**Hand-over after the visit: floor cleaning for a packaging plant**

The customer runs halls with narrow aisles and can't find night staff to wash them. They want an autonomous floor scrubber-dryer: it finds its own way, wets and scrubs the floor, and picks the water up again. Other plants have asked for the same, so plan on 300 a year.

What it must do:
- Clean at least 2,000 m² an hour, edge to edge of its track.
- Carry at least 30 litres of clean water and take back 30 litres of dirty water. Refilling during a shift is accepted, by hose or by can.
- Run 3 hours on a charge at a mean draw of 800 W. Their chargers are for 25.6 V nominal. It goes to its dock by itself.
- Pass a clear doorway of 850 mm and turn round on the spot in an aisle end of 1.5 m.
- Measure no more than 1,100 mm long, for the goods lift, and 900 mm high, to pass under conveyors.
- Weigh no more than 150 kg dry, so that one person can push it when it is dead.
- Climb ramps of 5 % between halls with full tanks, not scrubbing.
- Stop for people, to IEC 63327.

It works indoors at 5 to 40 °C, on wet concrete and tile, with alkaline detergent. Cleaners, not fitters, look after it: wiping rubber must change without tools, and the dirty tank must open wide for rinsing.

Cost to make: at most 9,000 euros each, with no more than 100,000 euros of tooling for the whole machine.

We are a medium-sized maker of cleaning machines. We cut, bend, weld, turn and mill metal, and assemble. Around us are suppliers for castings, forgings, extrusions, springs, rubber, circuit boards, printed parts, coatings, and plastics moulded by any usual method.

**Design reasoning**

## What the targets ask of the machine

Two tanks full to the brim weigh about 820 N. At the 150 kg limit the machine then weighs 1,472 + 820 = 2,292 N. A 5 % ramp takes 115 N and rolling at 2 % takes 46 N, so the tyres must push 161 N continuously.

For 2,000 m²/h at a brisk walk of 4.5 km/h, the track must be at least 445 mm wide. I want more, because passes overlap.

## Layout within 1,100 mm

| Choice | Taken | Alternative, and why it loses |
|---|---|---|
| Scrubbing | Two 270 mm discs side by side, 544 mm track; the deck is 293 mm long | One 544 mm disc makes the deck 567 mm long and the machine about 1,256 mm |
| Drive | Two driven wheels steered by speed difference, casters in front | One steered driving wheel in front carries about 30 % of the weight, 690 N; the ramp then needs a grip of 0.23 on a wet floor, against 0.10 for the rear pair |
| Tanks | Clean water in the base, dirty tank hinged on top | A fixed upper tank shuts in the 25 kg battery |
| Large shells | Rotational moulding | Injection tools for four shells would, by my reckoning, cost well over 100,000 euros |

The battery lies over the drive axle, between the wheels. The deck follows, then the casters. The squeegee trails behind.

## Driving without loading the gearbox

A 200 W motor at 3,000 rpm gives 200 / 314 = 0.64 N·m. Through 25:1 that is 15.9 N·m before losses. I count on 10 N·m per wheel, so the 200 mm wheels push 2 × 10 / 0.1 = 200 N, against the 161 N needed. Speed is 120 rpm, or 4.5 km/h.

The wheel isn't hung on the reducer. A 20 mm axle runs in two 6204 bearings in its own housing, and the dished wheel reaches over that housing. The tyre's middle is only 3 mm outside the outer bearing's centre. The reducer gives torque through a key. Spring-applied brakes hold when power is off; a key position releases them for pushing, and each has a hand release for when the battery is flat.

## Brush pressure from the deck's own weight

The deck weighs about 23 kg, so each brush gets 113 N. At a friction of 0.3 and a mean radius of 105 mm that is 3.6 N·m, against 10 N·m rated.

Two 180 mm parallel links keep the deck level over its 60 mm lift. At the bottom the deck rises 2.9 mm for each millimetre of actuator stroke, so lifting takes 226 × 2.9 = 655 N. At the top it takes about 590 N. The actuator is rated at 1,000 N. Its pin runs in a slot, so at work the deck floats and the actuator doesn't press.

## A squeegee that follows turns

In a curve of 1.5 m radius, a fixed blade 310 mm behind the axle would be dragged about 12° askew. I let it trail from a vertical spindle, free for 30° each way. In that curve it swings about 12°, and its 710 mm blade still reaches more than 40 mm beyond the outer brush. Below a radius of about 0.6 m it meets its stops, so for turns on the spot it is lifted.

An actuator pinned to the frame would need ball joints to follow the swing, so a 2.5 mm wire rope lifts the squeegee over two pulleys instead. The rope pulls 36 mm along a 120 mm link: 12 mm of rope gives 40 mm of lift, at 3.3 times the force. A spring turns the lifted squeegee straight, and a fork lets it rise fully only in the middle, clear of the base.

The front blade is held by a strap with four thumb screws. The rear one hangs on pegs under a strap with a draw latch. Neither fastening needs a tool. The rear blade's end holes are 10 mm wide and slip over two 9.5 mm screw heads; 5.5 mm holes, which fit the screws, would have to stretch.

## A plastic tank under suction

The vacuum motor reaches 11.8 kPa when sealed. On the roof under the lid, about 0.40 × 0.43 m, that is 2.0 kN. Plain 6 mm polyethylene would sag, so flutes 30 mm deep stiffen floor, front and roof, and two posts prop the roof. Whether that is enough at 40 °C, where polyethylene is softer and creeps, isn't shown: the sag and the load on the posts' welds must still be calculated. A float valve shuts the air off when the tank is full.

The air joint between tank and motor is a foam ring pressed end-on, so it opens by itself when the tank tips.

## Materials and processes at 300 a year

| Pieces | Material | Process, and what it asks |
|---|---|---|
| Base, recovery tank, hood, lid | HDPE | Rotational moulding: even walls, round edges, draft; holes cut afterwards |
| Rails, caster plate | S355 | Laser, welded, powder coated |
| Other frame parts, deck, yoke, links | S235 | Laser, press brake or rolls; posts and tubes sawn; powder or zinc |
| Axles, spindle, seal sleeves | Stainless 304 | Turned |
| Bearing housings, brush hubs | Aluminium 6061-T6 | Turned, anodised |
| Squeegee bar | Aluminium A356 | Sand cast with 6 mm walls and draft, then machined |
| Blades; deck skirts | Natural rubber; NBR | Cut flat with a rule die, bent round in assembly |
| Straps | Stainless 304 | Laser, rolled, polished |
| Electronics rack | Aluminium 5052-H32 | Laser, bent |
| Suction elbow, screen bezel, hand wheel | ABS | Injection moulded; three small tools |
| Tank posts, riser | HDPE, PVC pipe | Sawn |

Moulded polyethylene shrinks unevenly. Threaded inserts therefore go into seats drilled in one jig after moulding, and the frame and rack that are screwed to them have coarse clearance holes.

Bought in: motors, reducers, brakes, drive wheels, casters, actuators, brushes, battery, pump, valves, hoses, sensors, drivers and safety controller.

## Stopping, cables and hoses

A low lidar behind the bumper, a safety edge and the stop button act on a two-channel safety controller, which cuts all six drives and drops the brakes. A 3D lidar on a mast sees over the body for navigation.

Drivers and computer sit on one rack under the hood. Cables drop through a sealed opening into the battery bay, with slack loops to the deck and coiled leads to the two switches in the squeegee's carrier. Three cables enter the lid at its hinge and pay out as it opens. The 38 mm suction hose is stretch hose, since the squeegee lifts and the tank tips.

## Building and servicing it

1. Weld and coat the frame; fit the squeegee's spindle, actuator and pulleys and the pump, then bolt on both drives.
2. Hang the deck, then the squeegee's yoke, links and carrier.
3. Fit the battery, and lower the base over it.
4. Add wheels, casters and bumper, then rack and hood.
5. Hinge on the recovery tank, then the lid.
6. Close the rear panel; attach squeegee and brushes.

For service, release the latch, open the lid to 110° and tip the empty tank back 86°. It hangs on a lanyard, and the battery bay is open.

## Check against the brief

| Target | Verdict |
|---|---|
| 2,000 m²/h | Not shown: 0.544 m × 4.52 km/h = 2,460; 2,230 with 50 mm overlap. That leaves 6 minutes an hour for turns and refills, yet at the pump's full 2.4 l/min the clean water lasts only 16 minutes; the water used per m² and the time of a refill have to be worked out |
| Edge to edge of the track | Missed: the discs stand 4 mm apart, and the tips must mesh to close that strip. Tips of 280 mm would overlap by 6 mm, but on this brush plate each edge draws in 0.5 mm for every millimetre worn, so they part after 6 mm, of the 24 mm that the skirt allows for. A wider plate that still fits inside the deck's rim has to be worked out with the brush maker, and tried |
| 30 + 30 litres | About 38 and 37 litres by estimate; to be tested by filling. A hose couples to the nose; a can needs the upper tank emptied and tipped first |
| 3 h, 800 W | Missed as the pack ages: 25.6 V × 100 Ah = 2,560 Wh lasts 3.2 h at 800 W when new, but 2.9 h with a tenth of the capacity gone; the true mean draw must be measured |
| 25.6 V; docks by itself | Voltage met; docking to be tested |
| 850 mm doorway | Met: 738 mm over the deck's guide rollers, about 745 mm with the squeegee swung |
| Turn in 1.5 m | To be tested: the 1,325 mm circle fits, with the squeegee lifted, but the low lidar's stop field reaches 900 mm ahead of the bumper and must shrink for slow turns |
| 1,100 × 900 mm | Met: about 983 long, 1,074 with the squeegee swung to its stop, 790 high |
| 150 kg dry | About 125 kg by estimate, 130 kg with a 120 Ah pack; to be weighed, and pushed by one person with the brakes released |
| 5 % ramp | Met on torque, 200 N against 161 N; wet grip to be tested |
| IEC 63327 | To be tested, stopping on a wet floor above all. The low lidar and the safety controller are specified without a performance level; their makers must prove the one the standard asks, or other units be chosen |
| Heat, detergent | To be tested. Alkali attacks aluminium, even anodised: the squeegee bar, brush hubs, bearing housings and wheel centres need a coating that suits the detergent, whose pH we must ask of the customer |
| Blades without tools | Met: thumb screws in front; a draw latch behind, where 10 mm end holes slip over 9.5 mm screw heads |
| Wide tank mouth | Not shown: 212 × 222 mm inside its seal, but the riser's elbow and the debris bag stand in the rear 62 mm; if a trial rinse doesn't reach the corners, the riser must move |
| 9,000 and 100,000 euros | Not costed; rotational moulding, sand casting and flat laser-cut parts serve it. Both totals are needed before release, from suppliers' prices |

Weak spots:
- Running time has little reserve. A pack that has lost a tenth of its capacity falls just short of 3 hours. It must grow to 120 Ah, which at 80 % capacity still gives 25.6 × 120 × 0.8 / 800 = 3.07 h. At the same density it takes 16.7 litres instead of 13.9, so either a denser pack must be found, or the tray and the cables round it laid out anew.
- Lifting the squeegee with the vacuum running may take up to 745 N by estimate, above the actuator's rated 600 N but below its 900 N peak. The control should stop the vacuum first.
- Swung by 10°, the squeegee's end stands outside the guide rollers and can touch a wall. Its open slots let it pull off. The floor would then stay wet and people could slip, so two switches in the carrier feel the bar; when either loses it, the water valve shuts and the machine stops. One switch wouldn't do: a bar snagged at one end turns about the far knob. If it turned freely, the switch on the snagged side would lose it after about 11°, the other only after more than 30°. But its 8 mm studs stand 144 mm apart in 9 mm slots and bind at about 7°, where both switches still feel the bar; whether it comes off from there has to be tried, and the slots flared if it doesn't. What was wetted just before the stop still has to be wiped up.
- The dock's contacts must reach about 105 mm over the lowered squeegee.
- The model below still lacks the larger pack and the wider brushes; both hold up its release.

design.py (build123d, millimetres) builds the pieces and their assembly, and ends with product, the parts list, where each made piece names the folder of its shop programs. Its other words: bodies: what moves as one, the first standing still; joins: how the copies of a body hold; joints: a tree, each at 0 in the pose drawn; stops: copies that meet at the end of a range; loops: pins that close a linkage; couples: gears, screws, belts and cables; rolls: how it runs on the floor; springs: their two ends; cables: drawn only; order: each copy with the way it comes from, and how far; show: about six seconds of the product at work; along: threaded on before the wire is fixed; carries: the load of its use; yearly: how many are made in a year; spec: the ratings, loads, sizes and flows of such a product; drives: what moves each axis; unit: two parts of one bought reducer or screw. Part 1 of 5:

FILE: design.py
"""Autonomous twin-disc floor scrubber-dryer. x to the right, y forward, z up; origin on the floor under the drive axle."""
import functools
import math
from bisect import bisect
from itertools import accumulate

from build123d import *


SIDES = (-1, 1)
X, Y, Z = Vector(1, 0, 0), Vector(0, 1, 0), Vector(0, 0, 1)
CUT, DRAFT = Mode.SUBTRACT, 1.5
CLEAR = {3: 3.4, 4: 4.5, 5: 5.5, 6: 6.6, 8: 9}  # clearance holes, ISO 273 medium
COARSE = {6: 7, 8: 10}  # ISO 273 coarse, where metal is screwed to polyethylene
CLINCH = {3: 4.2, 4: 5.4, 5: 6.4, 6: 8.7}  # holes for clinch nuts and standoffs
INSERT, INSERT_WALL, INSERT_HEAD = {6: (9, 16), 8: (11, 19)}, 2.5, 2  # blind nuts for the tanks: diameter and length; the polyethylene plug round each, and its countersunk head
RIVET = {3: (5, 15, 5.5), 6: (9, 23, 6.5)}  # closed rivet nuts in hood and lid: hole, length, and depth at which the thread begins

# Base, which is the clean-water tank
BASE_WALL, BASE_EDGE, BASE_Z0, BASE_Z1 = 5, 10, 64, 390
BASE_HALF, BASE_LEAN, BASE_REAR, BASE_CROWN, BASE_REAR_R = 325, 13, -245, 1500, 120
BASE_FRONT, BASE_FRONT_R = 640, 200
FLOOR_Z, ARCH_Y, ARCH_R = 215, -115, 60  # underside over wheels and deck
BAY_HALF, BAY_Y, CORE_DRAFT = 195, (-168, 375), 2  # at the top; the bay widens downward
DOOR_HALF, DOOR_Y, DOOR_TOP, DOOR_R, DOOR_LEDGE = 188, -220, 334, 14, 18
SUCTION_Y, SUCTION_D, STUB_D = -196, 38, 40
BASE_SCREWS = [(s * 240, y) for s in SIDES for y in (-32, 170, 450)]
RIBS_X, RIB_W, RIB_DEPTH, RIB_END = (-152, 0, 152), 24, 8, 545
OUTLET_Y, OUTLET_Z, LOW_LEVEL_Z = -140, 90, 135
STRAINER_L, BOWL_DROP, BOWL, BOWL_THREAD = 115, 28, (33, 17), (28, 1.5)  # the strainers' bright bowls hang under the rear panel's cut-out: across flats, height
FILLER_AT, FILLER_D = (266, 0, 368), 50  # in a pocket under the recovery tank, which drains to the outside
COUPLING_Z, COUPLING_HOLE = 354, 38  # its float valve shuts at this level
OVERFLOW_AT, OVERFLOW_D, OVERFLOW_Z = (-76, 455, FLOOR_Z), 30, 372  # an open standpipe vents the tank and spills on to the floor

# One skin runs over recovery tank, lid and hood. Rows: height, half width, rear, front, depth of the rear and of the front corners
TOP_Z, TOP_POWERS, SEAM_R = 715, (4, 3.4), 7
TOP_ROWS = [(440, 314, -246, 626, 222, 363), (500, 308, -244, 617, 210, 352), (548, 301, -242, 604, 214, 335), (580, 294, -240, 592, 234, 318), (604, 286, -237, 580, 258, 305), (620, 279, -231, 571, 276, 296),
            (638, 267, -213, 558, 284, 284), (658, 249, -172, 539, 264, 266), (678, 225, -84, 506, 206, 240), (696, 195, 2, 452, 148, 200), (707, 162, 56, 394, 116, 150), (712, 128, 104, 350, 94, 112), (TOP_Z, 68, 196, 300, 44, 54), (715.6, 20, 236, 270, 15, 16)]

# Recovery tank; the lid lies flush in a trough between its shoulders
TANK_WALL, TANK_EDGE, TANK_Z0, TANK_Z1, TANK_FRONT = 6, 9, BASE_Z1, 616, 200
TANK_ROWS = [(378, 286, -218, 598, 192, 336), (TANK_Z0, 303, -235, 615, 208, 353), (400, 311, -243, 623, 216, 361), (414, 314, -245, 626, 220, 364), *TOP_ROWS]  # the first row is trimmed away
CREASE_R, CREASE_DEPTH = 5, 2  # a line over each shoulder, from the lid to the pod
CREASE = [(170, -157, 658), (204, -164, 649), (236, -165, 634), (266, -156, 609), (287, -132, 578), (301, -86, 550), (307, -20, 529), (309, 56, 516), (310, 136, 509), (311, 220, 506)]
RIDGE_R = 30  # a ridge runs along each shoulder, over the pod and in toward the turret: place and height
RIDGE = [(251, -130, 634, -3), (248, -76, 650, 5), (241, 0, 662, 8), (234, 100, 670, 9), (229, 204, 674, 9), (223, 290, 677, 9), (206, 370, 679, 9), (170, 436, 682, 6), (118, 476, 683, -3)]
HOLLOW_AT, HOLLOW, POCKET_DRAFT, LATCH_AT = (-204, -84, 652), (46, 76, 14), 30, (-214, -72)  # in the left shoulder and the lid's edge: the latch's tongue swings over its floor on to the lid
LATCH_TONGUE, LATCH_RAMP, LATCH_H, LATCH_TURN = 29, (8.5, 4.8), 31, 90
NOTCH_HALF, NOTCH_Y, NOTCH_TOP, INLET_Z = 42, -157, 458, 422
HOSE_GRIP = 0.75  # the groove squeezes the hose by this much a side
HOSE_D, HOSE_X, HOSE_Y, HOSE_Z, HOSE_BEND, HOSE_END, HOSE_LOW = 44, -230, -211, 572, 62, 165, 366
DRAIN_Y = -136
PIPE, KNEE_R, SOCKET = (40, 2), 21, (49, 26)  # PVC-U pipe d 40 and its socket elbows, ISO 727: diameter and wall; middle to pipe's end; the socket's outside and depth
RISER_Y, RISER_Z = -96, 596  # the riser blows sideways, its bore 20 above the level at which the float shuts
GRIP_AT, GRIP = (298, -120, 435), (24, 350, 9)  # a hand hold in each side: the middle of its floor, and the floor's size
# Flutes stiffen floor, front and roof, and two posts prop the roof: at the motor's 11.8 kPa no wall gives more than 4 mm
FLUTE_W, FLUTE_DEPTH, FLUTE_X = 28, 30, (72, 146)
FLOOR_FLUTES, ROOF_FLUTES = {0: -22, FLUTE_X[0]: -112, FLUTE_X[1]: -140}, {FLUTE_X[0]: 122, FLUTE_X[1]: -150}  # place and rear end
TANK_POST, TANK_POST_AT = (32, 3), (84, -145)
MOUTH, MOUTH_Y, SEAL_BEAD = (220, 230, 70), -15, 16
VACUUM_Z, PORT_D, PORT_Y = 556, 44, TANK_FRONT - 5
PLUG_AT, PLUG_D = (-32, 605), 6  # the plug in the mould's vent hole
TILT_Y, STRAP_T, STRAP_W, EYE_R, HINGE_X, TILT = -257, 9, 17.8, 11, 132, 86
STOP_LOBE, LANYARD_AT = (-12, 9.83), (186, 0, BASE_Z1)
TILT_Z = BASE_Z1 + STRAP_T / 2
STRAP_SCREWS, STRAP_PITCH, STRAP_END, COUNTERSINK, HINGE_RECESS = (-216, -191), STRAP_W + 0.9, -180, 13.5, (64, 166, 8)

# Hood, with its side pods and the lidar turret; the first three rows are trimmed away
HOOD_WALL, HOOD_Z0, HOOD_REAR = 4, 391, 207
HOOD_ROWS = [(372, 297, -228, 612, 207, 350), (376, 308, -239, 623, 217, 360), (390, 313, -244, 628, 222, 365), *TOP_ROWS]
POD_X = 240  # the middle of a pod's rows, inside the hood
POD_ROWS = [(486, 56, 224, 420, 40, 140), (512, 78, 217, 480, 50, 194), (536, 95, 213, 522, 58, 230), (560, 103, 211, 534, 60, 240), (592, 104, 211, 522, 60, 228), (610, 98, 212, 504, 58, 212), (620, 85, 215, 484, 54, 194),
            (626, 60, 219, 454, 46, 166), (631, 22, 228, 400, 30, 116)]
LIDAR_Y, LIDAR_D, LIDAR_HOLE, LIDAR_Z, TURRET_Z = 430, 80, 83, 724, 755
TURRET_ROWS = [(z, half, LIDAR_Y - aft, LIDAR_Y + fore, aft - 4, fore - 4) for z, half, aft, fore in
               ((636, 116, 134, 104), (670, 98, 112, 90), (710, 77, 86, 73), (744, 59, 62, 59), (752, 53, 54, 53), (TURRET_Z, 44, 44, 44))]
HOOD_SCREWS = [(s * FLUTE_X[1], z) for s in SIDES for z in (440, 600)]  # their heads stand in the tank's flutes
HOOD_NOTCH, CAMERA_Z, CAMERA_WINDOW = (252, 645, 20), 505, (104, 34, 10)
PANE_T, PANE_Y, PANE_TILT = 2, 614, 13.5  # a clear pane in a glazing rubber shuts the window, on a flat of the nose
VENTS, VENT_SIZE = [(x, z) for x in (-48, 48) for z in (418, 432, 446)], (76, 6, 3)
LOOM_Z, LOOM_D, LOOM_SLOT = 676, 25, 40  # way for the lid's cables; the hood's slot is open below and passes over them

# Lid with the console
LID_WALL, LID_HALF, LID_GAP, LID_CORNER, LID_EDGE, LID_FRONT, LID_OPEN = 4, 195, 3, 14, 5, 199, 110
LID_Z0 = TANK_Z1 + LID_GAP
SCREEN_AT, SCREEN_TILT, BEZEL, SCREEN_VIEW, SCREEN = (-14, 701), 18, (184, 116, 8), (152, 88), (164, 100, 5)
PLINTH_TOP = 719.2  # a land on the upper edge of the screen's plinth, on which the lid lies to be routed
SCREEN_BACK, BEZEL_SCREWS = (140, 76, 6), [(sx * 87, sy * 40) for sx in SIDES for sy in SIDES]
LENS_HALF, LENS_W, LENS_T, LENS_ARCH, LENS_AT, LENS_TILT = 158, 22, 8, 1600, (-196, 641.5), 34
LENS_POCKET, LENS_EDGE, LENS_BOND, LED_HALF, LED_W, LED_SCREW_X = 5, 2, 0.1, 138, 13, 130
STOP_AT, START_AT, JOG_AT, JOG_D, SEAT_DEPTH = (-138, 12), (-138, -46), (150, -18), 86, 1
LID_HINGE_X, LID_AXIS_Y, LID_AXIS_Z, BARREL_D, LEAF_W = 60, 203, TOP_Z - 1.5, 9, 20  # two torque hinges hang in the seam between lid and hood
LEAF_T, LEAF_HOLES = {1: 4, -1: 6}, {1: [(-21, 672), (21, 672)], -1: [(0, 696), (0, 662)]}  # 1: on the hood, -1: on the lid
KEY_Z, KEY_PITCH, KEY_FLANGE = 590, 34, 2  # the key switch is on a flat of the hood's nose
# The console's nuts and plugs are reached by a hatch in the underside; its cover is the stiff seat of the tank's seal
HATCH, COVER, COVER_T, COVER_HOLES, LID_RECESS = (340, 190, 12), (352, 276, 16), 3, (146, 118), 10

# Frame
PLATE_T, PLATE_HALF, PLATE_Y, RAIL_X, RAIL_T, BEND_R = 5, 262, (-52, 600), 186, 5, 3
SHEET_T, TRAY_T, TRAY_Z, TRAY_Y, TRAY_TOPS, TRAY_PLAY = 3, 5, 162, 135, (300, 382), 1.5
PLATE_Z, TRAY_UNDER = FLOOR_Z - PLATE_T, TRAY_Z - TRAY_T
SKIRT_HALF, SKIRT_FRONT, SKIRT_R, SKIRT_T, SKIRT_Y, SKIRT_Z0, SKIRT_SCREW_Z = 316, 630, 196, 3, 212, 72, 193
SIDE_TABS, FRONT_TAB_X, TAB_W, TAB_Z = (240, 410), 90, 40, 182
SCAN_Y, SCAN_SLOT = 568, (146, 178)
CLIFF_AT, CLIFF_PITCH, CLIFF_FLANGE, CLIFF_DIP = (156, 574), 30, 4, 30  # the drop sensors look out of the corner slots at the floor 430 ahead of the casters
CASTER_X, CASTER_Y, CASTER_H, CASTER_T, CASTER_D, TRAIL, CASTER_HOLES = 185, 515, 130, 6, 100, 35, (32, 24)
BATTERY, BATTERY_SCREWS, TERMINAL = (290, 240, 200), (162, 90), (80, 90)
PUMP_AT, FUSE_AT, ISOLATOR_AT = (-122, 295), (120, 268), (120, 322)  # on the tray's front wall
CHARGE_FUSE_AT = (125, 185)  # on its rear wall
PUMP_PITCH, FUSE_PITCH, ISOLATOR_PITCH = 96, 96, 74
DUCT_AT, EDGE_LEAD = (166, 42), (105, 91)  # ways for the cables of the drives and of the safety edge
EXHAUST_D, SADDLE_AT, SADDLE_PITCH = 39.6, (100, 188), 60  # the exhaust hose runs down the front wall and ends under the tray

# Wheel drives, from the middle outward
AXLE_Z, TRACK, TYRE_W, RIM_R, AXLE_D, KEY = 100, 500, 50, 85, 20, (6, 20)
ENCODER_X, BRAKE_X, MOTOR_X, REDUCER_X, RATIO = 16, 36, 62, 131, 25
HOUSING_X, HOUSING_L, BEARING_X, BEARING_D, BEARING_W, SEAL_D, WAVE_GAP = RAIL_X + RAIL_T, 73, (196, 240), 47, 14, 35, 2
AXLE_X, KEY_X, WEB_T, HUB_L = (158, 294), (172, 281), 8, 28
WHEEL_X = TRACK / 2 - TYRE_W / 2
HUB_X = WHEEL_X + TYRE_W - WEB_T
DRIVE_PCD, MOTOR_PCD, BRAKE_PCD, ENCODER_PITCH = 76, 80, 58, 52

# Scrub deck
BRUSH_X, BRUSH_Y, BRUSH_D, BRUSH_H, DECK_Z, DECK_R, DECK_RIM_Z = 137, 280, 270, 50, 78, 142, 42
DECK_T, RIM_T = 8, 5  # the deck floats, and its 23 kg are the load on the brushes
DECK_SKIRT_Z, DECK_STRAP_Z, DECK_SCREW_Z, BLADE_T, BAND_T = (5, 74), (48, 68), 58, 3, 1.5
BRUSH_WEAR, SKIRT_NOTCH = 24, 28  # the skirt is set higher in its slots as the bristles wear
GEAR_PCD, NOZZLE_R, DOG_R, MAGNET_R = 70, 62, 38, 38
GUIDE_AT, VALVE_AT, VALVE_PITCH, NOZZLE_THREAD = (340, 130), (0, 392), 70, (10, 1)
DECK_LINK, DECK_LIFT, DECK_LINK_W, DECK_EAR, DECK_OFFSET = 180, 60, 80, 12, 22
DECK_PINS_Z, RAM_Z, DECK_FLOAT, RAM_SLACK = (165, 225), (362, 262), 38, 12
DECK_ANGLE = math.degrees(math.asin(DECK_LIFT / 2 / DECK_LINK))
DECK_PIN_Y = (TRAY_Y + DECK_OFFSET, TRAY_Y + DECK_OFFSET + DECK_LINK * math.cos(math.radians(DECK_ANGLE)))
FRAME_PINS, DECK_PINS = (*DECK_PINS_Z, RAM_Z[0]), (*(z - DECK_LIFT / 2 for z in DECK_PINS_Z), RAM_Z[1])
RAM_LENGTH, RAM_RAISED = (math.hypot(DECK_PIN_Y[1] - DECK_PIN_Y[0], RAM_Z[0] - RAM_Z[1] - up) for up in (0, DECK_LIFT))
WINCH_SHUT, RAM_EYE_W, RAM_SCREWS = 185, 20, ((32, 0), (32, -38))
PIN_D, PIN_PLAY, BUSH_D, BUSH_GAP, CENTRE_D = 10, 0.6, 12, 1.6, 3

# Squeegee
BAR_HALF, BAR_Z, BAR_REAR, BAR_FRONT = 355, (20, 40), (-332, 575), (-280, 686)  # apex and radius of each face
TIP_X, BAR_WALL, BAR_RIB, CHANNEL_HALF, BAR_DRAFT = 327, 6, 20, 236, 1  # the front blade turns round each tip, about this point of the rear face, and meets the rear blade
PEG_X, ANCHOR_X, FRONT_SCREWS_X, BAR_SCREW_Z = 75, 340, (70, 285), 29  # the rear blade hangs on pegs, under a strap that a latch draws tight; thumb screws hold the front one
DRAW_L, DRAW_GAP = 36, 3  # the draw latch's reach, and the room for its loop under the right anchor's head
ROLLER_AT, ROLLER_D, ROLLER_H, KNOB_AT, STUB_Y, STUB_H, STUB_WALL = (322, -216.5), 58, 16, (72, -302), -306, 26, 1.5
BAR_SWITCH_AT, BAR_SWITCH, BAR_SWITCH_GAP = (40, -296), (8, 30), 0.5  # two switches in the carrier feel the bar's top, and tell when it has pulled off: diameter and length; distance from the bar
SUPPORT_AT, SUPPORT_D, SUPPORT_SCREWS_Y, CARRIER_T, ARM_T, SUPPORT_SET = (262, -310), 30, (-258, -243), 4, 8, 5
SWING_Y, SWING, SPINDLE_D, YOKE_Z, SPINDLE_PCD, BUFFER_R, BUFFER_D, POST, TAIL_HALF = -98, 30, 16, (60, 136), 42, 40, 16, (12, 31), 12
WIPE_LINK, WIPE_LIFT, WIPE_LINK_W, WIPE_EAR, WIPE_OFFSET, WIPE_PINS_Z, ROPE_EYE = 120, 40, 40, 10, 15, (62, 94), 36
WIPE_DROP, EYE_W, SWIVEL_R, SWIVEL_L, RISE_Y = 30, 12, 22, 42, -191  # the links lie low, under the suction hose
WIPE_ANGLE, WIPE_RAISED = (math.degrees(math.asin(z / WIPE_LINK)) for z in (WIPE_DROP, WIPE_LIFT - WIPE_DROP))
WIPE_PIN_Y = (SWING_Y - 2 * WIPE_OFFSET, SWING_Y - 2 * WIPE_OFFSET - WIPE_LINK * math.cos(math.radians(WIPE_ANGLE)))
CARRIER_PINS = [z - WIPE_DROP for z in WIPE_PINS_Z]
# A spring turns the lifted squeegee straight. The link can rise only in the middle of a fork, whose flanks finish the centring and hold it there
FORK_T, FORK_Y, FORK_HALF, FORK_GAP, FORK_MOUTH, FORK_KNEE, FORK_Z = 4, -193, 92, 24, 31, 54, (104, 94.5, 88, 83)  # heights of a horn's lower edge at the gap, the mouth, the knee and the tip
SPRING_WIRE, SPRING_D, SPRING_COILS, SPRING_FREE, SPRING_L, SPRING_ARM, SPRING_Z = 1.6, 14, 20, 54, 84, 36, 144
REAR_SONAR_AT, REAR_CLIFF_AT = (46, 124), (116, -172)
ROPE_Y, ROPE_PULL, WINCH_AT, PULLEYS, PULLEY_R = -155, ROPE_EYE * WIPE_LIFT / WIPE_LINK, (-165, 246), ((85, 226), (20, 186)), 20
ROPE_SLACK, ROPE_FOLD, KEEPER_R, KEEPER_ANGLES = 12, 1.5, 26, (0, 135)
ROPE_D = 2.5  # stainless wire rope, 7 x 19

# Rear panel
DOOR_T, DOOR_Z0, DOOR_CUT, DOOR_NOTCH, DOOR_SCREW, PAD_AT, PAD = 2, 108, 113, (66, 174), (135, 277), (144, 85), (58, 42, 10)
DOOR_SCOOP, NOTCH_TRIM = (62, 12), 7  # finger scoop in the top edge; rubber trim round the notch

# Electronics rack under the hood
RACK_Z, RACK_Y, RACK_FRONT = 396, HOOD_REAR + HOOD_WALL, 568
RACK_TOP = RACK_Z + SHEET_T
RACK_SCREWS = [(s * x, y) for s in SIDES for x, y in ((238, 256), (90, 548))]
LOOM_HOLE, LOOM_AT, EXHAUST_AT, LEVEL_AT = (112, 64, 14), (0, 326), (54, 269), (-109, 548)
LEVEL_NOSE, LEVEL_TAIL = 12, 26  # two nuts set the level sensor's face 2 off the tank's wall
FAN_AT, FAN, FAN_PITCH = (-22, 252), (60, 25), 50
VACUUM_PCD, GASKET_GAP, GASKET_T, BOBBIN = 172, 15, 20, 20  # the gasket still seals on a tank that is 1 % short
SPLASH_HALF, SPLASH_TOP = 104, 464  # the front upright stands behind the hood's vents
MAST, MAST_WALL, MAST_FOOT, MAST_T, MAST_PORT = 30, 2, 24, 4, (14, 60)
BOARD, BOARD_AT, BOARD_HOLES, BOARD_RISE = (150, 104, 1.6), (-118, 484), (69, 46), 9
BOARD_SCREWS = [(k * BOARD_HOLES[0], s * BOARD_HOLES[1], 0) for k in (-1, 0, 1) for s in SIDES]
SOCKET_Z, PLUG_Y, PLUG_PITCH = 14, 44, 11.5
PLUGS = {**{name: (PLUG_PITCH * (k - 5 + (k > 4)), -PLUG_Y) for k, name in enumerate(("safety", "contactor", "relay", "deck", "squeegee", "pump", "valve", "left brake", "right brake", "supply"))},
         **{name: (PLUG_PITCH * k, PLUG_Y) for k, name in ((-4, "console"), (-2, "converter"), (-1, "low level"), (1, "high level"), (2, "sonars"), (3, "beacon"), (4, "front"), (5, "rear"))}, "CAN": (62, 24)}
UNITS = {"Traction driver": ((-128, 327), (96, 130, 36), 0), "Brush driver": ((128, 327), (96, 130, 36), 0), "Computer": ((122, 482), (104, 120, 52), 90),
         "Converter": ((222, 345), (56, 72, 30), 0), "Main contactor": ((-222, 299), (48, 46, 66), 0), "Fuse box": ((-222, 389), (60, 84, 38), 0), "Safety module": ((0, 509), (45, 66, 76), 0)}  # place, size, turn


# ---------------------------------------------------------------- features

def aim(at, way, across=None):
    """A place whose z axis points the given way."""
    return Location(Plane(origin=at, x_dir=across, z_dir=way))


def slab(x, y, z, r=0, along=Axis.Z, mode=Mode.ADD, ends=0):
    """A block between two x, two y and two z; its edges along one axis (None: all) rounded, and the rims of its ends."""
    body = Solid.make_box(abs(x[1] - x[0]), abs(y[1] - y[0]), abs(z[1] - z[0]), Plane((min(x), min(y), min(z))))
    body = body.fillet(r, body.edges().filter_by(along) if along else body.edges()) if r else body
    add(body.fillet(ends, body.faces().filter_by(along).edges()) if ends else body, mode=mode)


def rod(d, at, way, length, mode=Mode.ADD):
    add(Solid.make_cylinder(d / 2, length, Plane(origin=at, z_dir=way)), mode=mode)


def bores(d, points, way, depth):
    """Holes that start at the points."""
    add([Solid.make_cylinder(d / 2, depth, Plane(origin=p, z_dir=way)) for p in points], mode=CUT)


def outline(corners, plane=Plane.XY):
    """A flat face through corners (u, v) or (u, v, radius)."""
    face = Face(Wire.make_polygon([c[:2] for c in corners]))
    for u, v, *r in corners:
        if r and r[0]:
            face = face.fillet_2d(r[0], [face.vertices().sort_by_distance((u, v, 0))[0]])
    return plane * face


def window(plane, w, h, r, depth, at=(0, 0), mode=CUT, draft=0):
    """A rounded rectangle, extruded from the plane."""
    with BuildSketch(plane) as sketch, Locations(at):
        RectangleRounded(w, h, r) if 2 * r < min(w, h) else SlotOverall(max(w, h), min(w, h), rotation=90 * (h > w))
    extrude(sketch.sketch, depth, dir=plane.z_dir, taper=draft, mode=mode)


def turned(profile, mode=Mode.ADD):
    """A body of revolution about z from its (radius, z) corners."""
    revolve(outline(profile, Plane.XZ), Axis.Z, mode=mode)


def flatted(d, z0, z1, mode=Mode.ADD):
    """A shaft, or its seat, with one flat."""
    add(Solid.make_cylinder(d / 2, z1 - z0, Plane((0, 0, z0))) - Solid.make_box(d, d, z1 - z0, Plane((d / 2 - d / 8, -d / 2, z0))), mode=mode)


def both(corners):
    """The right half of an outline, completed by its mirror image."""
    return [*corners, *((-c[0], *c[1:]) for c in corners[::-1] if c[0])]


def circle_of(r, count, start=0, z=0):
    return [(r * math.cos(a), r * math.sin(a), z) for a in (math.radians(start + k * 360 / count) for k in range(count))]


def corners_of(x, y, z=0):
    return [(sx * x, sy * y, z) for sx in SIDES for sy in SIDES]


def bend(at, run, length, onward, turn, t, r):
    """A quarter bend in sheet t thick, inner radius r. It leaves the flat at a point of the inner face, heading onward, and turns toward turn."""
    plane = Plane(origin=Vector(at) + turn * r, x_dir=onward, z_dir=onward.cross(turn))
    with BuildSketch(plane) as sketch:
        Circle(r + t)
        Circle(r, mode=CUT)
        Rectangle(r + t, r + t, align=(Align.MIN, Align.MAX), mode=Mode.INTERSECT)
    extrude(sketch.sketch, length, dir=run)


def pipe(corners, radius, d, bore, mode=Mode.ADD):
    """A tube along straights and bends."""
    with BuildLine() as path:
        FilletPolyline(*corners, radius=radius)
    with BuildSketch(Plane(origin=corners[0], z_dir=Vector(corners[1]) - Vector(corners[0]))) as section:
        Circle(d / 2)
        if bore:
            Circle(bore / 2, mode=CUT)
    sweep(section.sketch, path.wire(), mode=mode)


def ring(z, half, rear, front, back, nose, powers, count=28):
    """Points round a plan outline with superelliptic corners; they crowd where it turns."""
    turns = [(math.sin(k * math.pi / 240), max(math.cos(k * math.pi / 240), 0) * (k < 120)) for k in range(121)]
    fine = [Vector(half * s ** (2 / powers[0]), rear + back * (1 - c ** (2 / powers[0])), z) for s, c in turns]
    fine += [Vector(half * s ** (2 / powers[1]), front - nose * (1 - c ** (2 / powers[1])), z) for s, c in turns[::-1]]
    ways = [math.atan2((b - a).Y, (b - a).X) for a, b in zip(fine, fine[1:])]
    run = [0, *accumulate((b - a).length + 0.3 * half * abs(ways[min(k + 1, len(ways) - 1)] - ways[max(k - 1, 0)]) / 2 for k, (a, b) in enumerate(zip(fine, fine[1:])))]
    spots = [(bisect(run, s := run[-1] * k / count) - 1, s) for k in range(1, count)]
    right = [fine[i] + (fine[i + 1] - fine[i]) * ((s - run[i]) / (run[i + 1] - run[i])) for i, s in spots]
    return [fine[0], *right, fine[-1], *(Vector(-p.X, p.Y, z) for p in right[::-1])]


def eased(rows, count):
    """More rows, on curves that pass through the given ones and never overshoot them."""
    steps = [math.hypot(b[0] - a[0], max(abs(v - u) for u, v in zip(a[1:4], b[1:4]))) ** 0.7 for a, b in zip(rows, rows[1:])]
    rates = [[(v - u) / h for u, v in zip(a, b)] for a, b, h in zip(rows, rows[1:], steps)]
    slopes = [rates[0], *([2 * p * q / (p + q) if p * q > 0 else 0 for p, q in zip(a, b)] for a, b in zip(rates, rates[1:])), rates[-1]]
    starts, out = [0, *accumulate(steps)], []
    for i in range(count):
        k = min(bisect(starts, s := i * starts[-1] / (count - 1)), len(steps)) - 1
        t, h = (s - starts[k]) / steps[k], steps[k]
        out.append([(1 + 2 * t) * (1 - t) ** 2 * a + t * (1 - t) ** 2 * h * p + t * t * (3 - 2 * t) * b + t * t * (t - 1) * h * q for a, b, p, q in zip(rows[k], rows[k + 1], slopes[k], slopes[k + 1])])
    return out


def sculpted(rows, powers, wall, count, around=28):
    """A smooth body through plan outlines, flat above and below; with wall, the room inside it."""
    rings = [ring(*row, powers, around) for row in eased(rows, count)]
    wires = []
    for k, points in enumerate(rings):
        below, above = rings[max(k - 1, 0)], rings[min(k + 1, count - 1)]
        outward = [(points[(i + 1) % len(points)] - points[i - 1]).cross(above[i] - below[i]).normalized() for i in range(len(points))]
        moved = [p - n * wall for p, n in zip(points, outward)]
        if k in (0, count - 1):
            moved = [Vector(p.X, p.Y, points[0].Z + (-wall if k else wall)) for p in moved]
        wires.append(Wire([Edge.make_spline(moved, periodic=True, parameters=list(range(len(moved) + 1)))]))
    return Solid.make_loft(wires)


def on_skin(body, start, way, across=None):
    """The place, facing outward, where a line from outside first meets a body."""
    point, normal = min(body.find_intersection_points(Axis(start, way)), key=lambda hit: (hit[0] - Vector(start)).length)
    return aim(point, normal if normal.dot(way) < 0 else -normal, across and across - normal * across.dot(normal))


def seat(at, d, w):
    """A shallow dish with a flat floor in a curved skin."""
    add(at * Solid.make_cone(d / 2 + w / 6, d / 2 + w / 6 + 12, 4, Plane.XY.offset(-w)), mode=CUT)


def soften(edges, r, w):
    """A rounded edge of a hollow body; the melt rounds its inside too, where the wall leaves little of the radius."""
    fillet(edges, max(r - w, 1.5))


def sharp_rim(part):
    """The edges along which a part's lofted skin meets other faces."""
    skins = part.faces().filter_by(GeomType.BSPLINE)
    others = [edge for face in part.faces() if face not in skins for edge in face.edges()]
    return [edge for edge in skins.edges() if edge in others]


# ---------------------------------------------------------------- rotomoulded bodies: skin(0) is the outside, skin(wall) the room inside

def base_plan(z, w):
    lean = BASE_LEAN * (z - BASE_Z0) / (BASE_Z1 - BASE_Z0)
    half, front = BASE_HALF - lean - w, BASE_FRONT - lean - w
    with BuildSketch(Plane.XY.offset(z)) as plan:
        with Locations((0, BASE_REAR + BASE_CROWN)):
            Circle(BASE_CROWN - w)
        with Locations((0, front)):
            Rectangle(2 * half, 2 * BASE_FRONT, align=(Align.CENTER, Align.MAX), mode=Mode.INTERSECT)
        fillet(plan.vertices().group_by(Axis.Y)[-1], BASE_FRONT_R - w)
        fillet(plan.vertices().group_by(Axis.Y)[0], BASE_REAR_R - w)
    return plan.sketch


def flare(height):
    """What the draft of a core adds over that height."""
    return height * math.tan(math.radians(CORE_DRAFT))


def well(half, y, r, z0, z1, mode=CUT):
    """An opening in the base that has these sizes at z0, and widens toward z1."""
    grow = flare(abs(z1 - z0))
    window(Plane(origin=(0, sum(y) / 2, z1), x_dir=X, z_dir=Z * (z0 - z1)), 2 * (half + grow), y[1] - y[0] + 2 * grow, r + grow, abs(z1 - z0), mode=mode, draft=CORE_DRAFT)


def gateway(half, top, r, front, rim=0, mode=CUT):
    """An opening in the base's rear, drafted downward."""
    body = Solid.extrude(outline(both([(half + flare(top), 0), (half, top, r)]), Plane.XZ.offset(-front)), Y * (BASE_REAR - front - 10))
    add(body.fillet(rim, [e for e in body.edges().group_by(Axis.Y)[-1] if e.center().Z > 1]) if rim else body, mode=mode)


@functools.cache
def base_core():
    """The base, less one edge radius all round."""
    w = BASE_EDGE
    with BuildPart() as core:
        loft([base_plan(BASE_Z0 + w, w), base_plan(BASE_Z1 - w, w)], ruled=True)
        slab((-400, 400), (ARCH_Y - w, 900), (-100, FLOOR_Z + w), ARCH_R + w, Axis.X, CUT)
        gateway(DOOR_HALF + w, DOOR_TOP + w, DOOR_R + w, DOOR_Y + w, 1.5 + w)  # rebate of the rear panel
        gateway(DOOR_HALF - DOOR_LEDGE + w, DOOR_TOP - DOOR_LEDGE + w, 10 + w, 0)
        well(BAY_HALF + w, (BAY_Y[0] - w, BAY_Y[1] + w), 12 + w, BASE_Z1, BASE_Z0)
        well(24 + w, (DOOR_Y + 3 - w, 0), 22 + w, DOOR_TOP - DOOR_LEDGE, BASE_Z1)  # way for the suction hose
        slab((HOSE_X - 26 - w, HOSE_X + 26 + w), (-300, BAY_Y[0] + 10), (HOSE_LOW - 26 - w, 500), 25 + w, Axis.Y, CUT)  # pocket for the drain hose
        slab((HOSE_X - 26 - w, 0), (BAY_Y[0] - w, DRAIN_Y + 32 + w), (HOSE_LOW - 26 - w, 500), 25 + w, Axis.Y, CUT, 3 + w)
        slab((FILLER_AT[0] - 40 - w, 400), (FILLER_AT[1] - 55 - w, FILLER_AT[1] + 55 + w), (FILLER_AT[2] - w, 500), 6 + w, None, CUT)
        for x in RIBS_X:  # grooves stiffen the top and the floor
            for z in ((BASE_Z1 - RIB_DEPTH - w, 500), (0, FLOOR_Z + RIB_DEPTH + w)):
                slab((x - RIB_W / 2 - w, x + RIB_W / 2 + w), (BAY_Y[1] - 60, RIB_END + w), z, 7 + w, None, CUT)
    return core.solid()


@functools.cache
def base_skin(w):
    return offset(base_core(), BASE_EDGE - w, kind=Kind.ARC, mode=Mode.PRIVATE)


STRAPS = [(s * HINGE_X + k * STRAP_PITCH, k) for s in SIDES for k in (-1, 0, 1)]  # the middle strap of each hinge is the tank's
FOOT_SCREWS = [(x, y, BASE_Z1) for x, k in STRAPS if k for y in STRAP_SCREWS]
LEAF_SCREWS = [(x, y, BASE_Z1 + STRAP_T) for x, k in STRAPS if not k for y in STRAP_SCREWS]
LATCH_PLACE = Pos(*LATCH_AT, HOLLOW_AT[2])
FLOOR_INSERTS, TANK_INSERTS = [aim((*p, FLOOR_Z), -Z) for p in BASE_SCREWS], [*(aim(p, -Z) for p in (*LEAF_SCREWS, LANYARD_AT)), LATCH_PLACE]
TOP_INSERTS = [aim((*p[:2], BASE_Z1), Z) for p in FOOT_SCREWS + RACK_SCREWS]


@functools.cache
def base_ports():
    """Places of the spin-welded fittings and the level switch, and their holes."""
    nose = Plane(on_skin(base_skin(0), (0, 700, COUPLING_Z), -Y))

    def in_bay(s, z):
        return aim((s * (BAY_HALF + flare(BASE_Z1 - z)), OUTLET_Y, z), (-s, 0, -flare(1)), (-s * flare(1), 0, 1)), 24

    return {"filler": (Pos(FILLER_AT), FILLER_D), "coupling": (aim(nose.origin, nose.z_dir, X.cross(nose.z_dir)), COUPLING_HOLE), "overflow": (aim(OVERFLOW_AT, -Z), OVERFLOW_D),
            "left outlet": in_bay(-1, OUTLET_Z), "right outlet": in_bay(1, OUTLET_Z), "level": in_bay(1, LOW_LEVEL_Z)}


def base_holes():
    """Diameter, mouth and way in of each hole that is drilled after moulding."""
    return [(d, at.position, -Plane(at).z_dir) for at, d in base_ports().values()]


def drill_wall(holes, wall):
    add([Solid.make_cylinder(d / 2, wall + 6, Plane(origin=Vector(at) - way * 3, z_dir=way)) for d, at, way in holes], mode=CUT)


def plug_d(d):
    return INSERT[d][0] + 2 * INSERT_WALL


def insert_holes(d, places, wall):
    """Countersunk seats of the spin-weld inserts; drilled in one jig, so that the tank's shrinkage doesn't move them."""
    with Locations(*places):
        CounterSinkHole(plug_d(d) / 2, plug_d(d) / 2 + INSERT_HEAD, wall + 2, 90)


def make_base():
    with BuildPart() as base:
        add(base_skin(0))
        add(base_skin(BASE_WALL), mode=CUT)
        drill_wall(base_holes(), BASE_WALL)
        insert_holes(8, FLOOR_INSERTS, BASE_WALL)
        insert_holes(6, TOP_INSERTS, BASE_WALL)
    return base.part


def flute(at, along, outward, w):
    """A groove with rounded lips, from its closed end at a point of a flat face to beyond the body."""
    half, lip = FLUTE_W / 2 + w, TANK_EDGE - w
    with BuildPart() as cutter:
        slab((-w, 500), (-half, half), (-FLUTE_DEPTH - w, 30), 5 + w, None)
        slab((-w - 2 * lip, 520), (-half - 2 * lip, half + 2 * lip), (0.2 - w, 40))
        fillet([e for e in cutter.edges().filter_by_position(Axis.Z, 0.1 - w, 0.3 - w) if abs(e.center().Y) < half + 1 and -w - 1 < e.center().X < 501], lip)
    add(aim(at, outward, along) * cutter.part, mode=CUT)


@functools.cache
def top_skin(w):
    return sculpted(TANK_ROWS, TOP_POWERS, w, 60, 36)


def pocket(floor, size, root, w):
    """A recess with sloping sides over a floor of that width, length and corner radius."""
    grow = w * math.tan(math.radians(45 - POCKET_DRAFT / 2))
    with BuildPart() as cutter:
        window(Plane.XY.offset(-w), size[0] + 2 * grow, size[1] + 2 * grow, size[2] + grow, 50, mode=Mode.ADD, draft=-POCKET_DRAFT)
        fillet(cutter.edges().group_by(Axis.Z)[0], root + w)
    add(floor * cutter.part, mode=CUT)


@functools.cache
def skin_line(points):
    """A curve over the skin's right side, through points (x, y, z, how far over it)."""
    ways = [Vector(x, 0, z - TANK_Z0).normalized() for x, _, z, _ in points]
    return Edge.make_spline([(on_skin(top_skin(0), Vector(at) + way * 50, -way) * Pos(0, 0, over)).position for (*at, over), way in zip(points, ways)])


def bead(points, r):
    """A round rod along a curve over the skin."""
    line = skin_line(tuple(points))
    away = (line % 0).cross(Z).cross(line % 0) * math.copysign(1, points[0][3])
    return Solid.sweep(Face(Wire.make_circle(r, Plane(origin=line @ 0, x_dir=away, z_dir=line % 0))), Wire([line]))


def on_both_sides(body, mode=Mode.ADD):
    add([body, body.mirror(Plane.YZ)], mode=mode)


def ridges(w, end, way, inboard=0):
    """The length of the two ridges that lies that way from a seam at y = end."""
    seam = Plane(origin=(0, end + way * (w + 1), 0), z_dir=Y * way)
    with BuildPart() as ridge:
        add(bead([(*at, high - RIDGE_R) for *at, high in RIDGE], RIDGE_R - w))
        split(bisect_by=seam)
        soften(ridge.faces().sort_by(Axis(seam.origin, seam.z_dir))[0].edges(), SEAM_R, w)
        split(bisect_by=Plane.YZ.offset(inboard))
    on_both_sides(ridge.solid())


@functools.cache
def tank_skin(w):
    trough = LID_HALF + LID_GAP + w
    with BuildPart() as skin:
        add(top_skin(w))
        slab((-400, 400), (TANK_FRONT - w, 700), (300, 800), mode=CUT)
        slab((-trough, trough), (-300, 300), (TANK_Z1 - w, 800), LID_CORNER + LID_GAP + w, Axis.Y, CUT)
        soften([e for e in sharp_rim(skin.part) if e.center().Z > TANK_Z0], SEAM_R, w)
        half, floor = HOSE_D / 2 - HOSE_GRIP + w, HOSE_Y + HOSE_D / 2 + 14 + w
        groove = outline([(HOSE_X - half, 350), (HOSE_X + half, 350), (HOSE_X + half, HOSE_Z - half, HOSE_BEND - half), (HOSE_END + 3 + w, HOSE_Z - half, 7 + w), (HOSE_END + 3 + w, HOSE_Z + half, 7 + w),
                          (HOSE_X - half, HOSE_Z + half, HOSE_BEND + half)], Plane.XZ.offset(-floor))
        cutter = Solid.extrude(groove, -Y * 100)
        add(cutter.fillet(6 + w, [e for e in cutter.edges().group_by(Axis.Y)[-1] if e.center().Z > 351]), mode=CUT)
        slab((-NOTCH_HALF - w, NOTCH_HALF + w), (-300, NOTCH_Y + w), (300, NOTCH_TOP + w), 7 + w, None, CUT)
        for lip in ((80, -240, HOSE_Z + half), (20, -246, NOTCH_TOP + w)):  # of the groove and of the notch
            soften(skin.edges().sort_by_distance(lip)[0], SEAM_R, w)
        slab((-400, 400), (-400, TANK_FRONT + 1 - w), (TANK_Z0 + w, 800), 14 - w, Axis.X, Mode.INTERSECT)
        for s in SIDES:
            pocket(aim((s * HINGE_X, TILT_Y, TANK_Z0 + STRAP_T), -Z, X), HINGE_RECESS, 5, w)
            pocket(aim((s * GRIP_AT[0], *GRIP_AT[1:]), X * s, Z), GRIP, 5, w)
            if not w:
                fillet(skin.edges().sort_by_distance((s * 330, 0, GRIP_AT[2] + GRIP[0]))[0], TANK_WALL)
            for x in FLUTE_X:
                flute((s * x, TANK_FRONT, 300), Z, Y, w)
        for flutes, z, outward in ((FLOOR_FLUTES, TANK_Z0, -Z), (ROOF_FLUTES, TANK_Z1, Z)):
            for x, y in sorted({(s * x, y) for x, y in flutes.items() for s in SIDES}):
                flute((x, y, z), Y, outward, w)
        add(Solid.make_cone(40 + 0.4 * w, 50 + 0.4 * w, 10, Plane(origin=(0, PORT_Y - w, VACUUM_Z), z_dir=Y)), mode=CUT)  # seat of the vacuum port
        ridges(w, TANK_FRONT, -1, trough + 1)
        on_both_sides(bead([(*at, CREASE_R - CREASE_DEPTH) for at in CREASE], CREASE_R + w), CUT)
        pocket(Pos(HOLLOW_AT), HOLLOW, 3, w)
    return skin.part


@functools.cache
def tank_plug():
    return on_skin(top_skin(0), (PLUG_AT[0], -400, PLUG_AT[1]), Y)


def tank_holes():
    return [(PLUG_D, tank_plug().position, -Plane(tank_plug()).z_dir), (46, (0, NOTCH_Y, INLET_Z), Y), (PORT_D, (0, PORT_Y, VACUUM_Z), -Y), (36, (HOSE_X, DRAIN_Y, TANK_Z0), Z)]


def make_tank():
    with BuildPart() as tank:
        add(tank_skin(0))
        add(tank_skin(TANK_WALL), mode=CUT)
        window(Plane.XY.offset(TANK_Z1 - 12), *MOUTH, 20, at=(0, MOUTH_Y))
        drill_wall(tank_holes(), TANK_WALL)
        insert_holes(6, TANK_INSERTS, TANK_WALL)
    return tank.part


PANE_PLANE = Plane(origin=(0, PANE_Y, CAMERA_Z + 0.5), x_dir=X, z_dir=Y.rotate(Axis.X, PANE_TILT))


@functools.cache
def hood_skin(w):
    with BuildPart() as skin:
        add(sculpted(HOOD_ROWS, TOP_POWERS, w, 56, 36))
        slab((-400, 400), (-300, HOOD_REAR + w), (300, 800), mode=CUT)
        soften(skin.edges().group_by(Axis.Y)[0], SEAM_R, w)
        for flat in (PANE_PLANE, Plane(key_place())):
            window(flat.offset(-w), 500, 500, 10, 20)
        on_both_sides(Pos(POD_X, 0) * sculpted(POD_ROWS, (3, 2), w, 24, 16))
        ridges(w, HOOD_REAR, 1)
        add(sculpted(TURRET_ROWS, (2.8, 2.5), w, 16, 16))
    return skin.part


@functools.cache
def key_place():
    return on_skin(top_skin(0), (0, 800, KEY_Z), -Y, Z) * Pos(0, 0, -SEAT_DEPTH)


def key_screws():
    return [key_place() * Pos(0, s * KEY_PITCH / 2) for s in SIDES]


@functools.cache
def hood_fittings():
    skin = hood_skin(0)
    return {"sonar": [*(on_skin(skin, (s * 500, 300, 575), X * -s) for s in SIDES), *(on_skin(skin, (s * 175, 800, 480), -Y) for s in SIDES)],
            "antenna": [on_skin(skin, (-140, 300, 900), -Z)], "beacon": [on_skin(skin, (96, 300, 900), -Z)]}


def lid_hinge_screws(way):
    """On the lid's front face (way -1) or on the hood's rear face (way 1)."""
    return [(s * LID_HINGE_X + x, HOOD_REAR if way > 0 else LID_FRONT, z) for s in SIDES for x, z in LEAF_HOLES[way]]


def hood_holes():
    places = [*((18, at) for places in hood_fittings().values() for at in places), (19, key_place()), *((RIVET[3][0], at) for at in key_screws())]
    return [*((CLEAR[6], (x, HOOD_REAR, z), Y) for x, z in BULKHEAD_NUTS), *((d, at.position, -Plane(at).z_dir) for d, at in places)]


BULKHEAD_NUTS = HOOD_SCREWS + [(x, z) for x, _, z in lid_hinge_screws(1)]


def make_hood():
    with BuildPart() as hood:
        add(hood_skin(0))
        add(hood_skin(HOOD_WALL), mode=CUT)
        slab((-400, 400), (100, 700), (300, HOOD_Z0), mode=CUT)
        window(Plane.XZ.offset(-HOOD_REAR - 10), HOOD_NOTCH[0], 2 * (HOOD_NOTCH[1] - 360), HOOD_NOTCH[2], 20, at=(0, 360))
        window(Plane.XZ.offset(-HOOD_REAR - 10), LOOM_SLOT, 3 * LOOM_SLOT, LOOM_SLOT / 2, 20, at=(0, LOOM_Z - LOOM_SLOT))
        rod(LIDAR_HOLE, (0, LIDAR_Y, TURRET_Z - 12), Z, 20, CUT)
        window(Plane.XZ.offset(-650), *CAMERA_WINDOW, 55, at=(0, CAMERA_Z))
        for at in VENTS:
            window(Plane.XZ.offset(-650), *VENT_SIZE, 45, at=at)
        drill_wall(hood_holes(), HOOD_WALL)
    return hood.part


SCREEN_PLANE = Plane(origin=(0, *SCREEN_AT), x_dir=X, z_dir=(0, -math.sin(math.radians(SCREEN_TILT)), math.cos(math.radians(SCREEN_TILT))))
LENS_PLANE = Plane(origin=(0, *LENS_AT), x_dir=X, z_dir=Z.rotate(Axis.X, LENS_TILT))
LENS_PLACE = Location(LENS_PLANE)


def arched(x):
    """A point on the light bar's arc."""
    return (x, math.sqrt(LENS_ARCH ** 2 - x * x) - LENS_ARCH, 0)


def arc_slot(half, width):
    with BuildSketch() as slot:
        SlotArc(Edge.make_three_point_arc(arched(width / 2 - half), arched(0), arched(half - width / 2)), width)
    return slot.sketch


@functools.cache
def lid_skin(w):
    with BuildPart() as skin:
        add(top_skin(w))
        slab((w - LID_HALF, LID_HALF - w), (-300, LID_FRONT - w), (LID_Z0 + w, 800), LID_CORNER - w, Axis.Y, Mode.INTERSECT)
        fillet(sharp_rim(skin.part), LID_EDGE - w)
        window(Plane.XY.offset(LID_Z0 + w), COVER[0] + 8 + 1.6 * w, COVER[1] + 8 + 1.6 * w, COVER[2] + 4 + 0.8 * w, LID_RECESS, at=(0, MOUTH_Y), draft=10)  # seat of the cover
        fillet(skin.faces().sort_by_distance((0, MOUTH_Y, LID_Z0 + LID_RECESS + w))[0].edges(), 1 + w)
        with BuildSketch(SCREEN_PLANE.offset(-w)) as plinth:
            RectangleRounded(BEZEL[0] + 14 - w, BEZEL[1] + 10 - w, 14 - w / 2)
        extrude(plinth.sketch, -26, taper=-38)
        slab((-300, 300), (-300, 300), (PLINTH_TOP - w, 800), mode=CUT)
        loft([LENS_PLANE.offset(up - w) * arc_slot(LENS_HALF + grow, LENS_W + 2 * grow) for up in (0, 12) for grow in [0.5 + 0.4 * w + up]], ruled=True, mode=CUT)  # the light bar's channel
        for place, d in ((STOP_PLACE, 24), (START_PLACE, 18), (JOG_PLACE, 30)):
            seat(place, d, w)
        pocket(Pos(HOLLOW_AT), HOLLOW, 3, w)
    return skin.part


def on_plane(plane, x, y=0):
    return (Location(plane) if isinstance(plane, Plane) else plane) * Pos(x, y)


BEZEL_PLACES = [on_plane(SCREEN_PLANE, *p) for p in BEZEL_SCREWS]
LED_PLACES = [LENS_PLACE * Pos(arched(s * LED_SCREW_X)) for s in SIDES]
STOP_PLACE, START_PLACE, JOG_PLACE = (on_skin(top_skin(0), (*p, 900), -Z, X) * Pos(0, 0, -SEAT_DEPTH) for p in (STOP_AT, START_AT, JOG_AT))
LID_INSERTS = BEZEL_PLACES + LED_PLACES
COVER_SCREWS = [(x, MOUTH_Y + y, z) for x, y, z in corners_of(*COVER_HOLES, LID_Z0 + LID_RECESS)]


def lid_holes():
    places = [*((RIVET[3][0], at) for at in LID_INSERTS), (8, LENS_PLACE), (16, STOP_PLACE), (12, START_PLACE), (22, JOG_PLACE)]
    return [*((d, at.position, -Plane(at).z_dir) for d, at in places), *((8, p, -Y) for p in lid_hinge_screws(-1)), *((RIVET[6][0], p, Z) for p in COVER_SCREWS), (LOOM_D, (0, LID_FRONT, LOOM_Z), -Y)]


def make_lid():
    with BuildPart() as lid:
        add(lid_skin(0))
        add(lid_skin(LID_WALL), mode=CUT)
        window(SCREEN_PLANE.offset(-8), *SCREEN_BACK, 10)
        window(Plane.XY.offset(LID_Z0), *HATCH, LID_RECESS + LID_WALL + 1, at=(0, MOUTH_Y))
        drill_wall(lid_holes(), LID_WALL)
    return lid.part


def make_lid_cover():
    with BuildPart() as cover:
        window(Plane.XY, *COVER, COVER_T, mode=Mode.ADD)
        bores(8, corners_of(*COVER_HOLES), Z, COVER_T)
    return cover.part


def make_camera_pane():
    with BuildPart() as pane:
        window(Plane.XY, *CAMERA_WINDOW, PANE_T, mode=Mode.ADD)
    return pane.part


# ---------------------------------------------------------------- fittings of tank and lid

def strap(lobe):
    """A hinge strap about its pin: x along the pin, y along the strap."""
    with BuildPart() as part:
        with BuildSketch(Plane.YZ) as side:
            Circle(EYE_R)
            if lobe:
                with Locations(lobe):
                    Circle(4)
                make_hull(side.edges())
            with Locations((0, 0)):
                Rectangle(STRAP_END - TILT_Y, STRAP_T, align=(Align.MIN, Align.CENTER))
            fillet([v for v in side.vertices() if 5 < v.X < EYE_R + 1 and abs(abs(v.Y) - STRAP_T / 2) < 0.01], 3.5)
            Circle(PIN_D / 2, mode=CUT)
        extrude(amount=STRAP_W / 2, both=True)
        with Locations(*((0, y - TILT_Y, STRAP_T / 2) for y in STRAP_SCREWS)):
            CounterSinkHole(CLEAR[6] / 2, COUNTERSINK / 2, counter_sink_angle=90)
    return part.part


def make_hinge_foot():
    """Its lobe meets the tipped tank as the lanyard comes taut."""
    return strap(STOP_LOBE)


def make_hinge_leaf():
    return strap(None)


ELBOW_R, ELBOW_WALL, ELBOW_RISE, SPIGOT = NOTCH_HALF - 4, 3, INLET_Z - TANK_Z0, (PIPE[0], RISER_Y - KNEE_R - SUCTION_Y)


def dome(w):
    r, knee = ELBOW_R - w, 19.5
    with BuildPart() as body:
        with BuildSketch(Plane.XZ):
            with BuildLine():
                Polyline((0, knee + r - 0.5), (0, 0), (r, 0), (r - 0.5, knee))
                CenterArc((0, knee), r - 0.5, 0, 90)
            make_face()
        revolve(axis=Axis.Z)
    return body.part


def make_suction_elbow():
    """The hose's cuff closes the dome from below; the spigot goes into the tank."""
    with BuildPart() as elbow:
        add(dome(0))
        rod(SPIGOT[0], (0, 6, ELBOW_RISE), Y, SPIGOT[1] - 6)
        fillet(elbow.edges().filter_by(GeomType.BSPLINE), ELBOW_WALL / 2)
        add(dome(ELBOW_WALL), mode=CUT)
        add(Solid.make_cone(16.3, 17.4, SPIGOT[1], Plane(origin=(0, 0, ELBOW_RISE), z_dir=Y)), mode=CUT)
    return elbow.part


RISER_L = RISER_Z - INLET_Z - 2 * KNEE_R


def make_riser():
    r, wall = PIPE[0] / 2, PIPE[1]
    with BuildPart() as riser:
        turned([(r - wall, 0), (r, 0), (r, RISER_L), (r - wall, RISER_L)])
    return riser.part


def make_vacuum_gasket():
    with BuildPart() as gasket:
        turned([(PORT_D / 2, 0), (37, 0), (37, GASKET_T), (PORT_D / 2, GASKET_T)])
    return gasket.part


TANK_POST_L = TANK_Z1 - TANK_Z0 - 2 * TANK_WALL

def make_tank_post():
    """Pipe, welded in by hot air through the mouth."""
    r, wall = TANK_POST[0] / 2, TANK_POST[1]
    with BuildPart() as post:
        turned([(r - wall, 0), (r, 0), (r, TANK_POST_L), (r - wall, TANK_POST_L)])
    return post.part


def make_bezel():
    """Its bosses and ribs locate the screen, and its face holds it down."""
    (w, h, high), wall = BEZEL, 2.5
    with BuildPart() as bezel:
        window(Plane.XY, w, h, 8, high, mode=Mode.ADD, draft=DRAFT)
        chamfer(bezel.edges().group_by(Axis.Z)[-1], 1.2)
        window(Plane.XY, w - 2 * wall, h - 2 * wall, 8 - wall, SCREEN[2], draft=DRAFT)
        window(Plane.XY.offset(high).reverse(), SCREEN_VIEW[0] + 2, SCREEN_VIEW[1] + 2, 3, high - SCREEN[2], draft=18)
        for x, y in BEZEL_SCREWS:
            with Locations((x, y)):
                Cone(4.3, 4.5, SCREEN[2] + 1, align=(Align.CENTER, Align.CENTER, Align.MIN))
            window(Plane.XY.offset(SCREEN[2]).reverse(), 1.8, 6.4, 0.5, SCREEN[2], at=(x * 0.6, math.copysign(SCREEN[1] / 2 + 3.4, y)), mode=Mode.ADD, draft=DRAFT)
        with Locations(*((*p, high) for p in BEZEL_SCREWS)):
            CounterBoreHole(CLEAR[3] / 2, 3.1, 2.6)
    return bezel.part


def make_light_lens():
    """It is bonded to the rim of the light board with clear silicone, and covers the board's screws."""
    with BuildPart() as lens:
        extrude(arc_slot(LENS_HALF, LENS_W), LENS_T, dir=Z)
        chamfer(lens.edges().group_by(Axis.Z)[-1], LENS_EDGE)
        extrude(arc_slot(LED_HALF + LENS_BOND, LED_W + 2 * LENS_BOND), LENS_POCKET, dir=Z, mode=CUT)
    return lens.part


def make_light_board():
    with BuildPart() as board:
        extrude(arc_slot(LED_HALF, LED_W), BOARD[2], dir=Z)
        bores(3.2, [arched(s * LED_SCREW_X) for s in SIDES], Z, BOARD[2])
    return board.part


JOG_PARTING, JOG_KNOB = 5, circle_of(JOG_D / 2 - 6, 1, 130, 11)[0]


def make_jog_wheel():
    """Three spokes in a dished rim, and a finger knob; a screw holds it on the encoder's flatted shaft."""
    r, low, cove = JOG_D / 2, JOG_PARTING, 1.2
    with BuildPart() as wheel:
        turned([(0, 0), (7.3, 0), (7.7, 12.5, cove), (10.6, 12.5, cove), (12.1, low, 2), (r - 9.3, low, 2), (r - 8.3, 11.5, cove), (r - 2.9, 11.5, cove), (r - 2.6, low), (r, low),
                (r - 0.4, 14, 3), (r - 10.5, 14, 2), (r - 11.5, 7.5, cove), (14.1, 7.5, cove), (12.6, 15, 2), (0, 15)])
        for at in PolarLocations(22.6, 3, 270):
            window(Plane(at).offset(7), 21, 3.6, 1, 5, mode=Mode.ADD, draft=6)
        add(Solid.make_cone(4.6, 3.8, 10, Plane(Vector(JOG_KNOB) + Z)))
        fillet(wheel.edges().group_by(Axis.Z)[-1], 2.5)
        add(Solid.make_cone(2.2, 1.6, 8, Plane(JOG_KNOB)), mode=CUT)
        with BuildSketch() as hub:
            Circle(5.14)
            with Locations((6.89, 0)):
                Rectangle(6, 12, mode=CUT)
        extrude(hub.sketch, 11, taper=0.5, mode=CUT)
        add(Solid.make_cone(CLEAR[4] / 2 + 0.1, CLEAR[4] / 2, 4, Plane.XY.offset(11)), mode=CUT)
    return wheel.part


# ---------------------------------------------------------------- frame

SKIRT_SCREWS = [*(aim((s * (SKIRT_HALF + SKIRT_T), y, SKIRT_SCREW_Z), X * s) for s in SIDES for y in SIDE_TABS), *(aim((s * FRONT_TAB_X, SKIRT_FRONT + SKIRT_T, SKIRT_SCREW_Z), Y) for s in SIDES)]
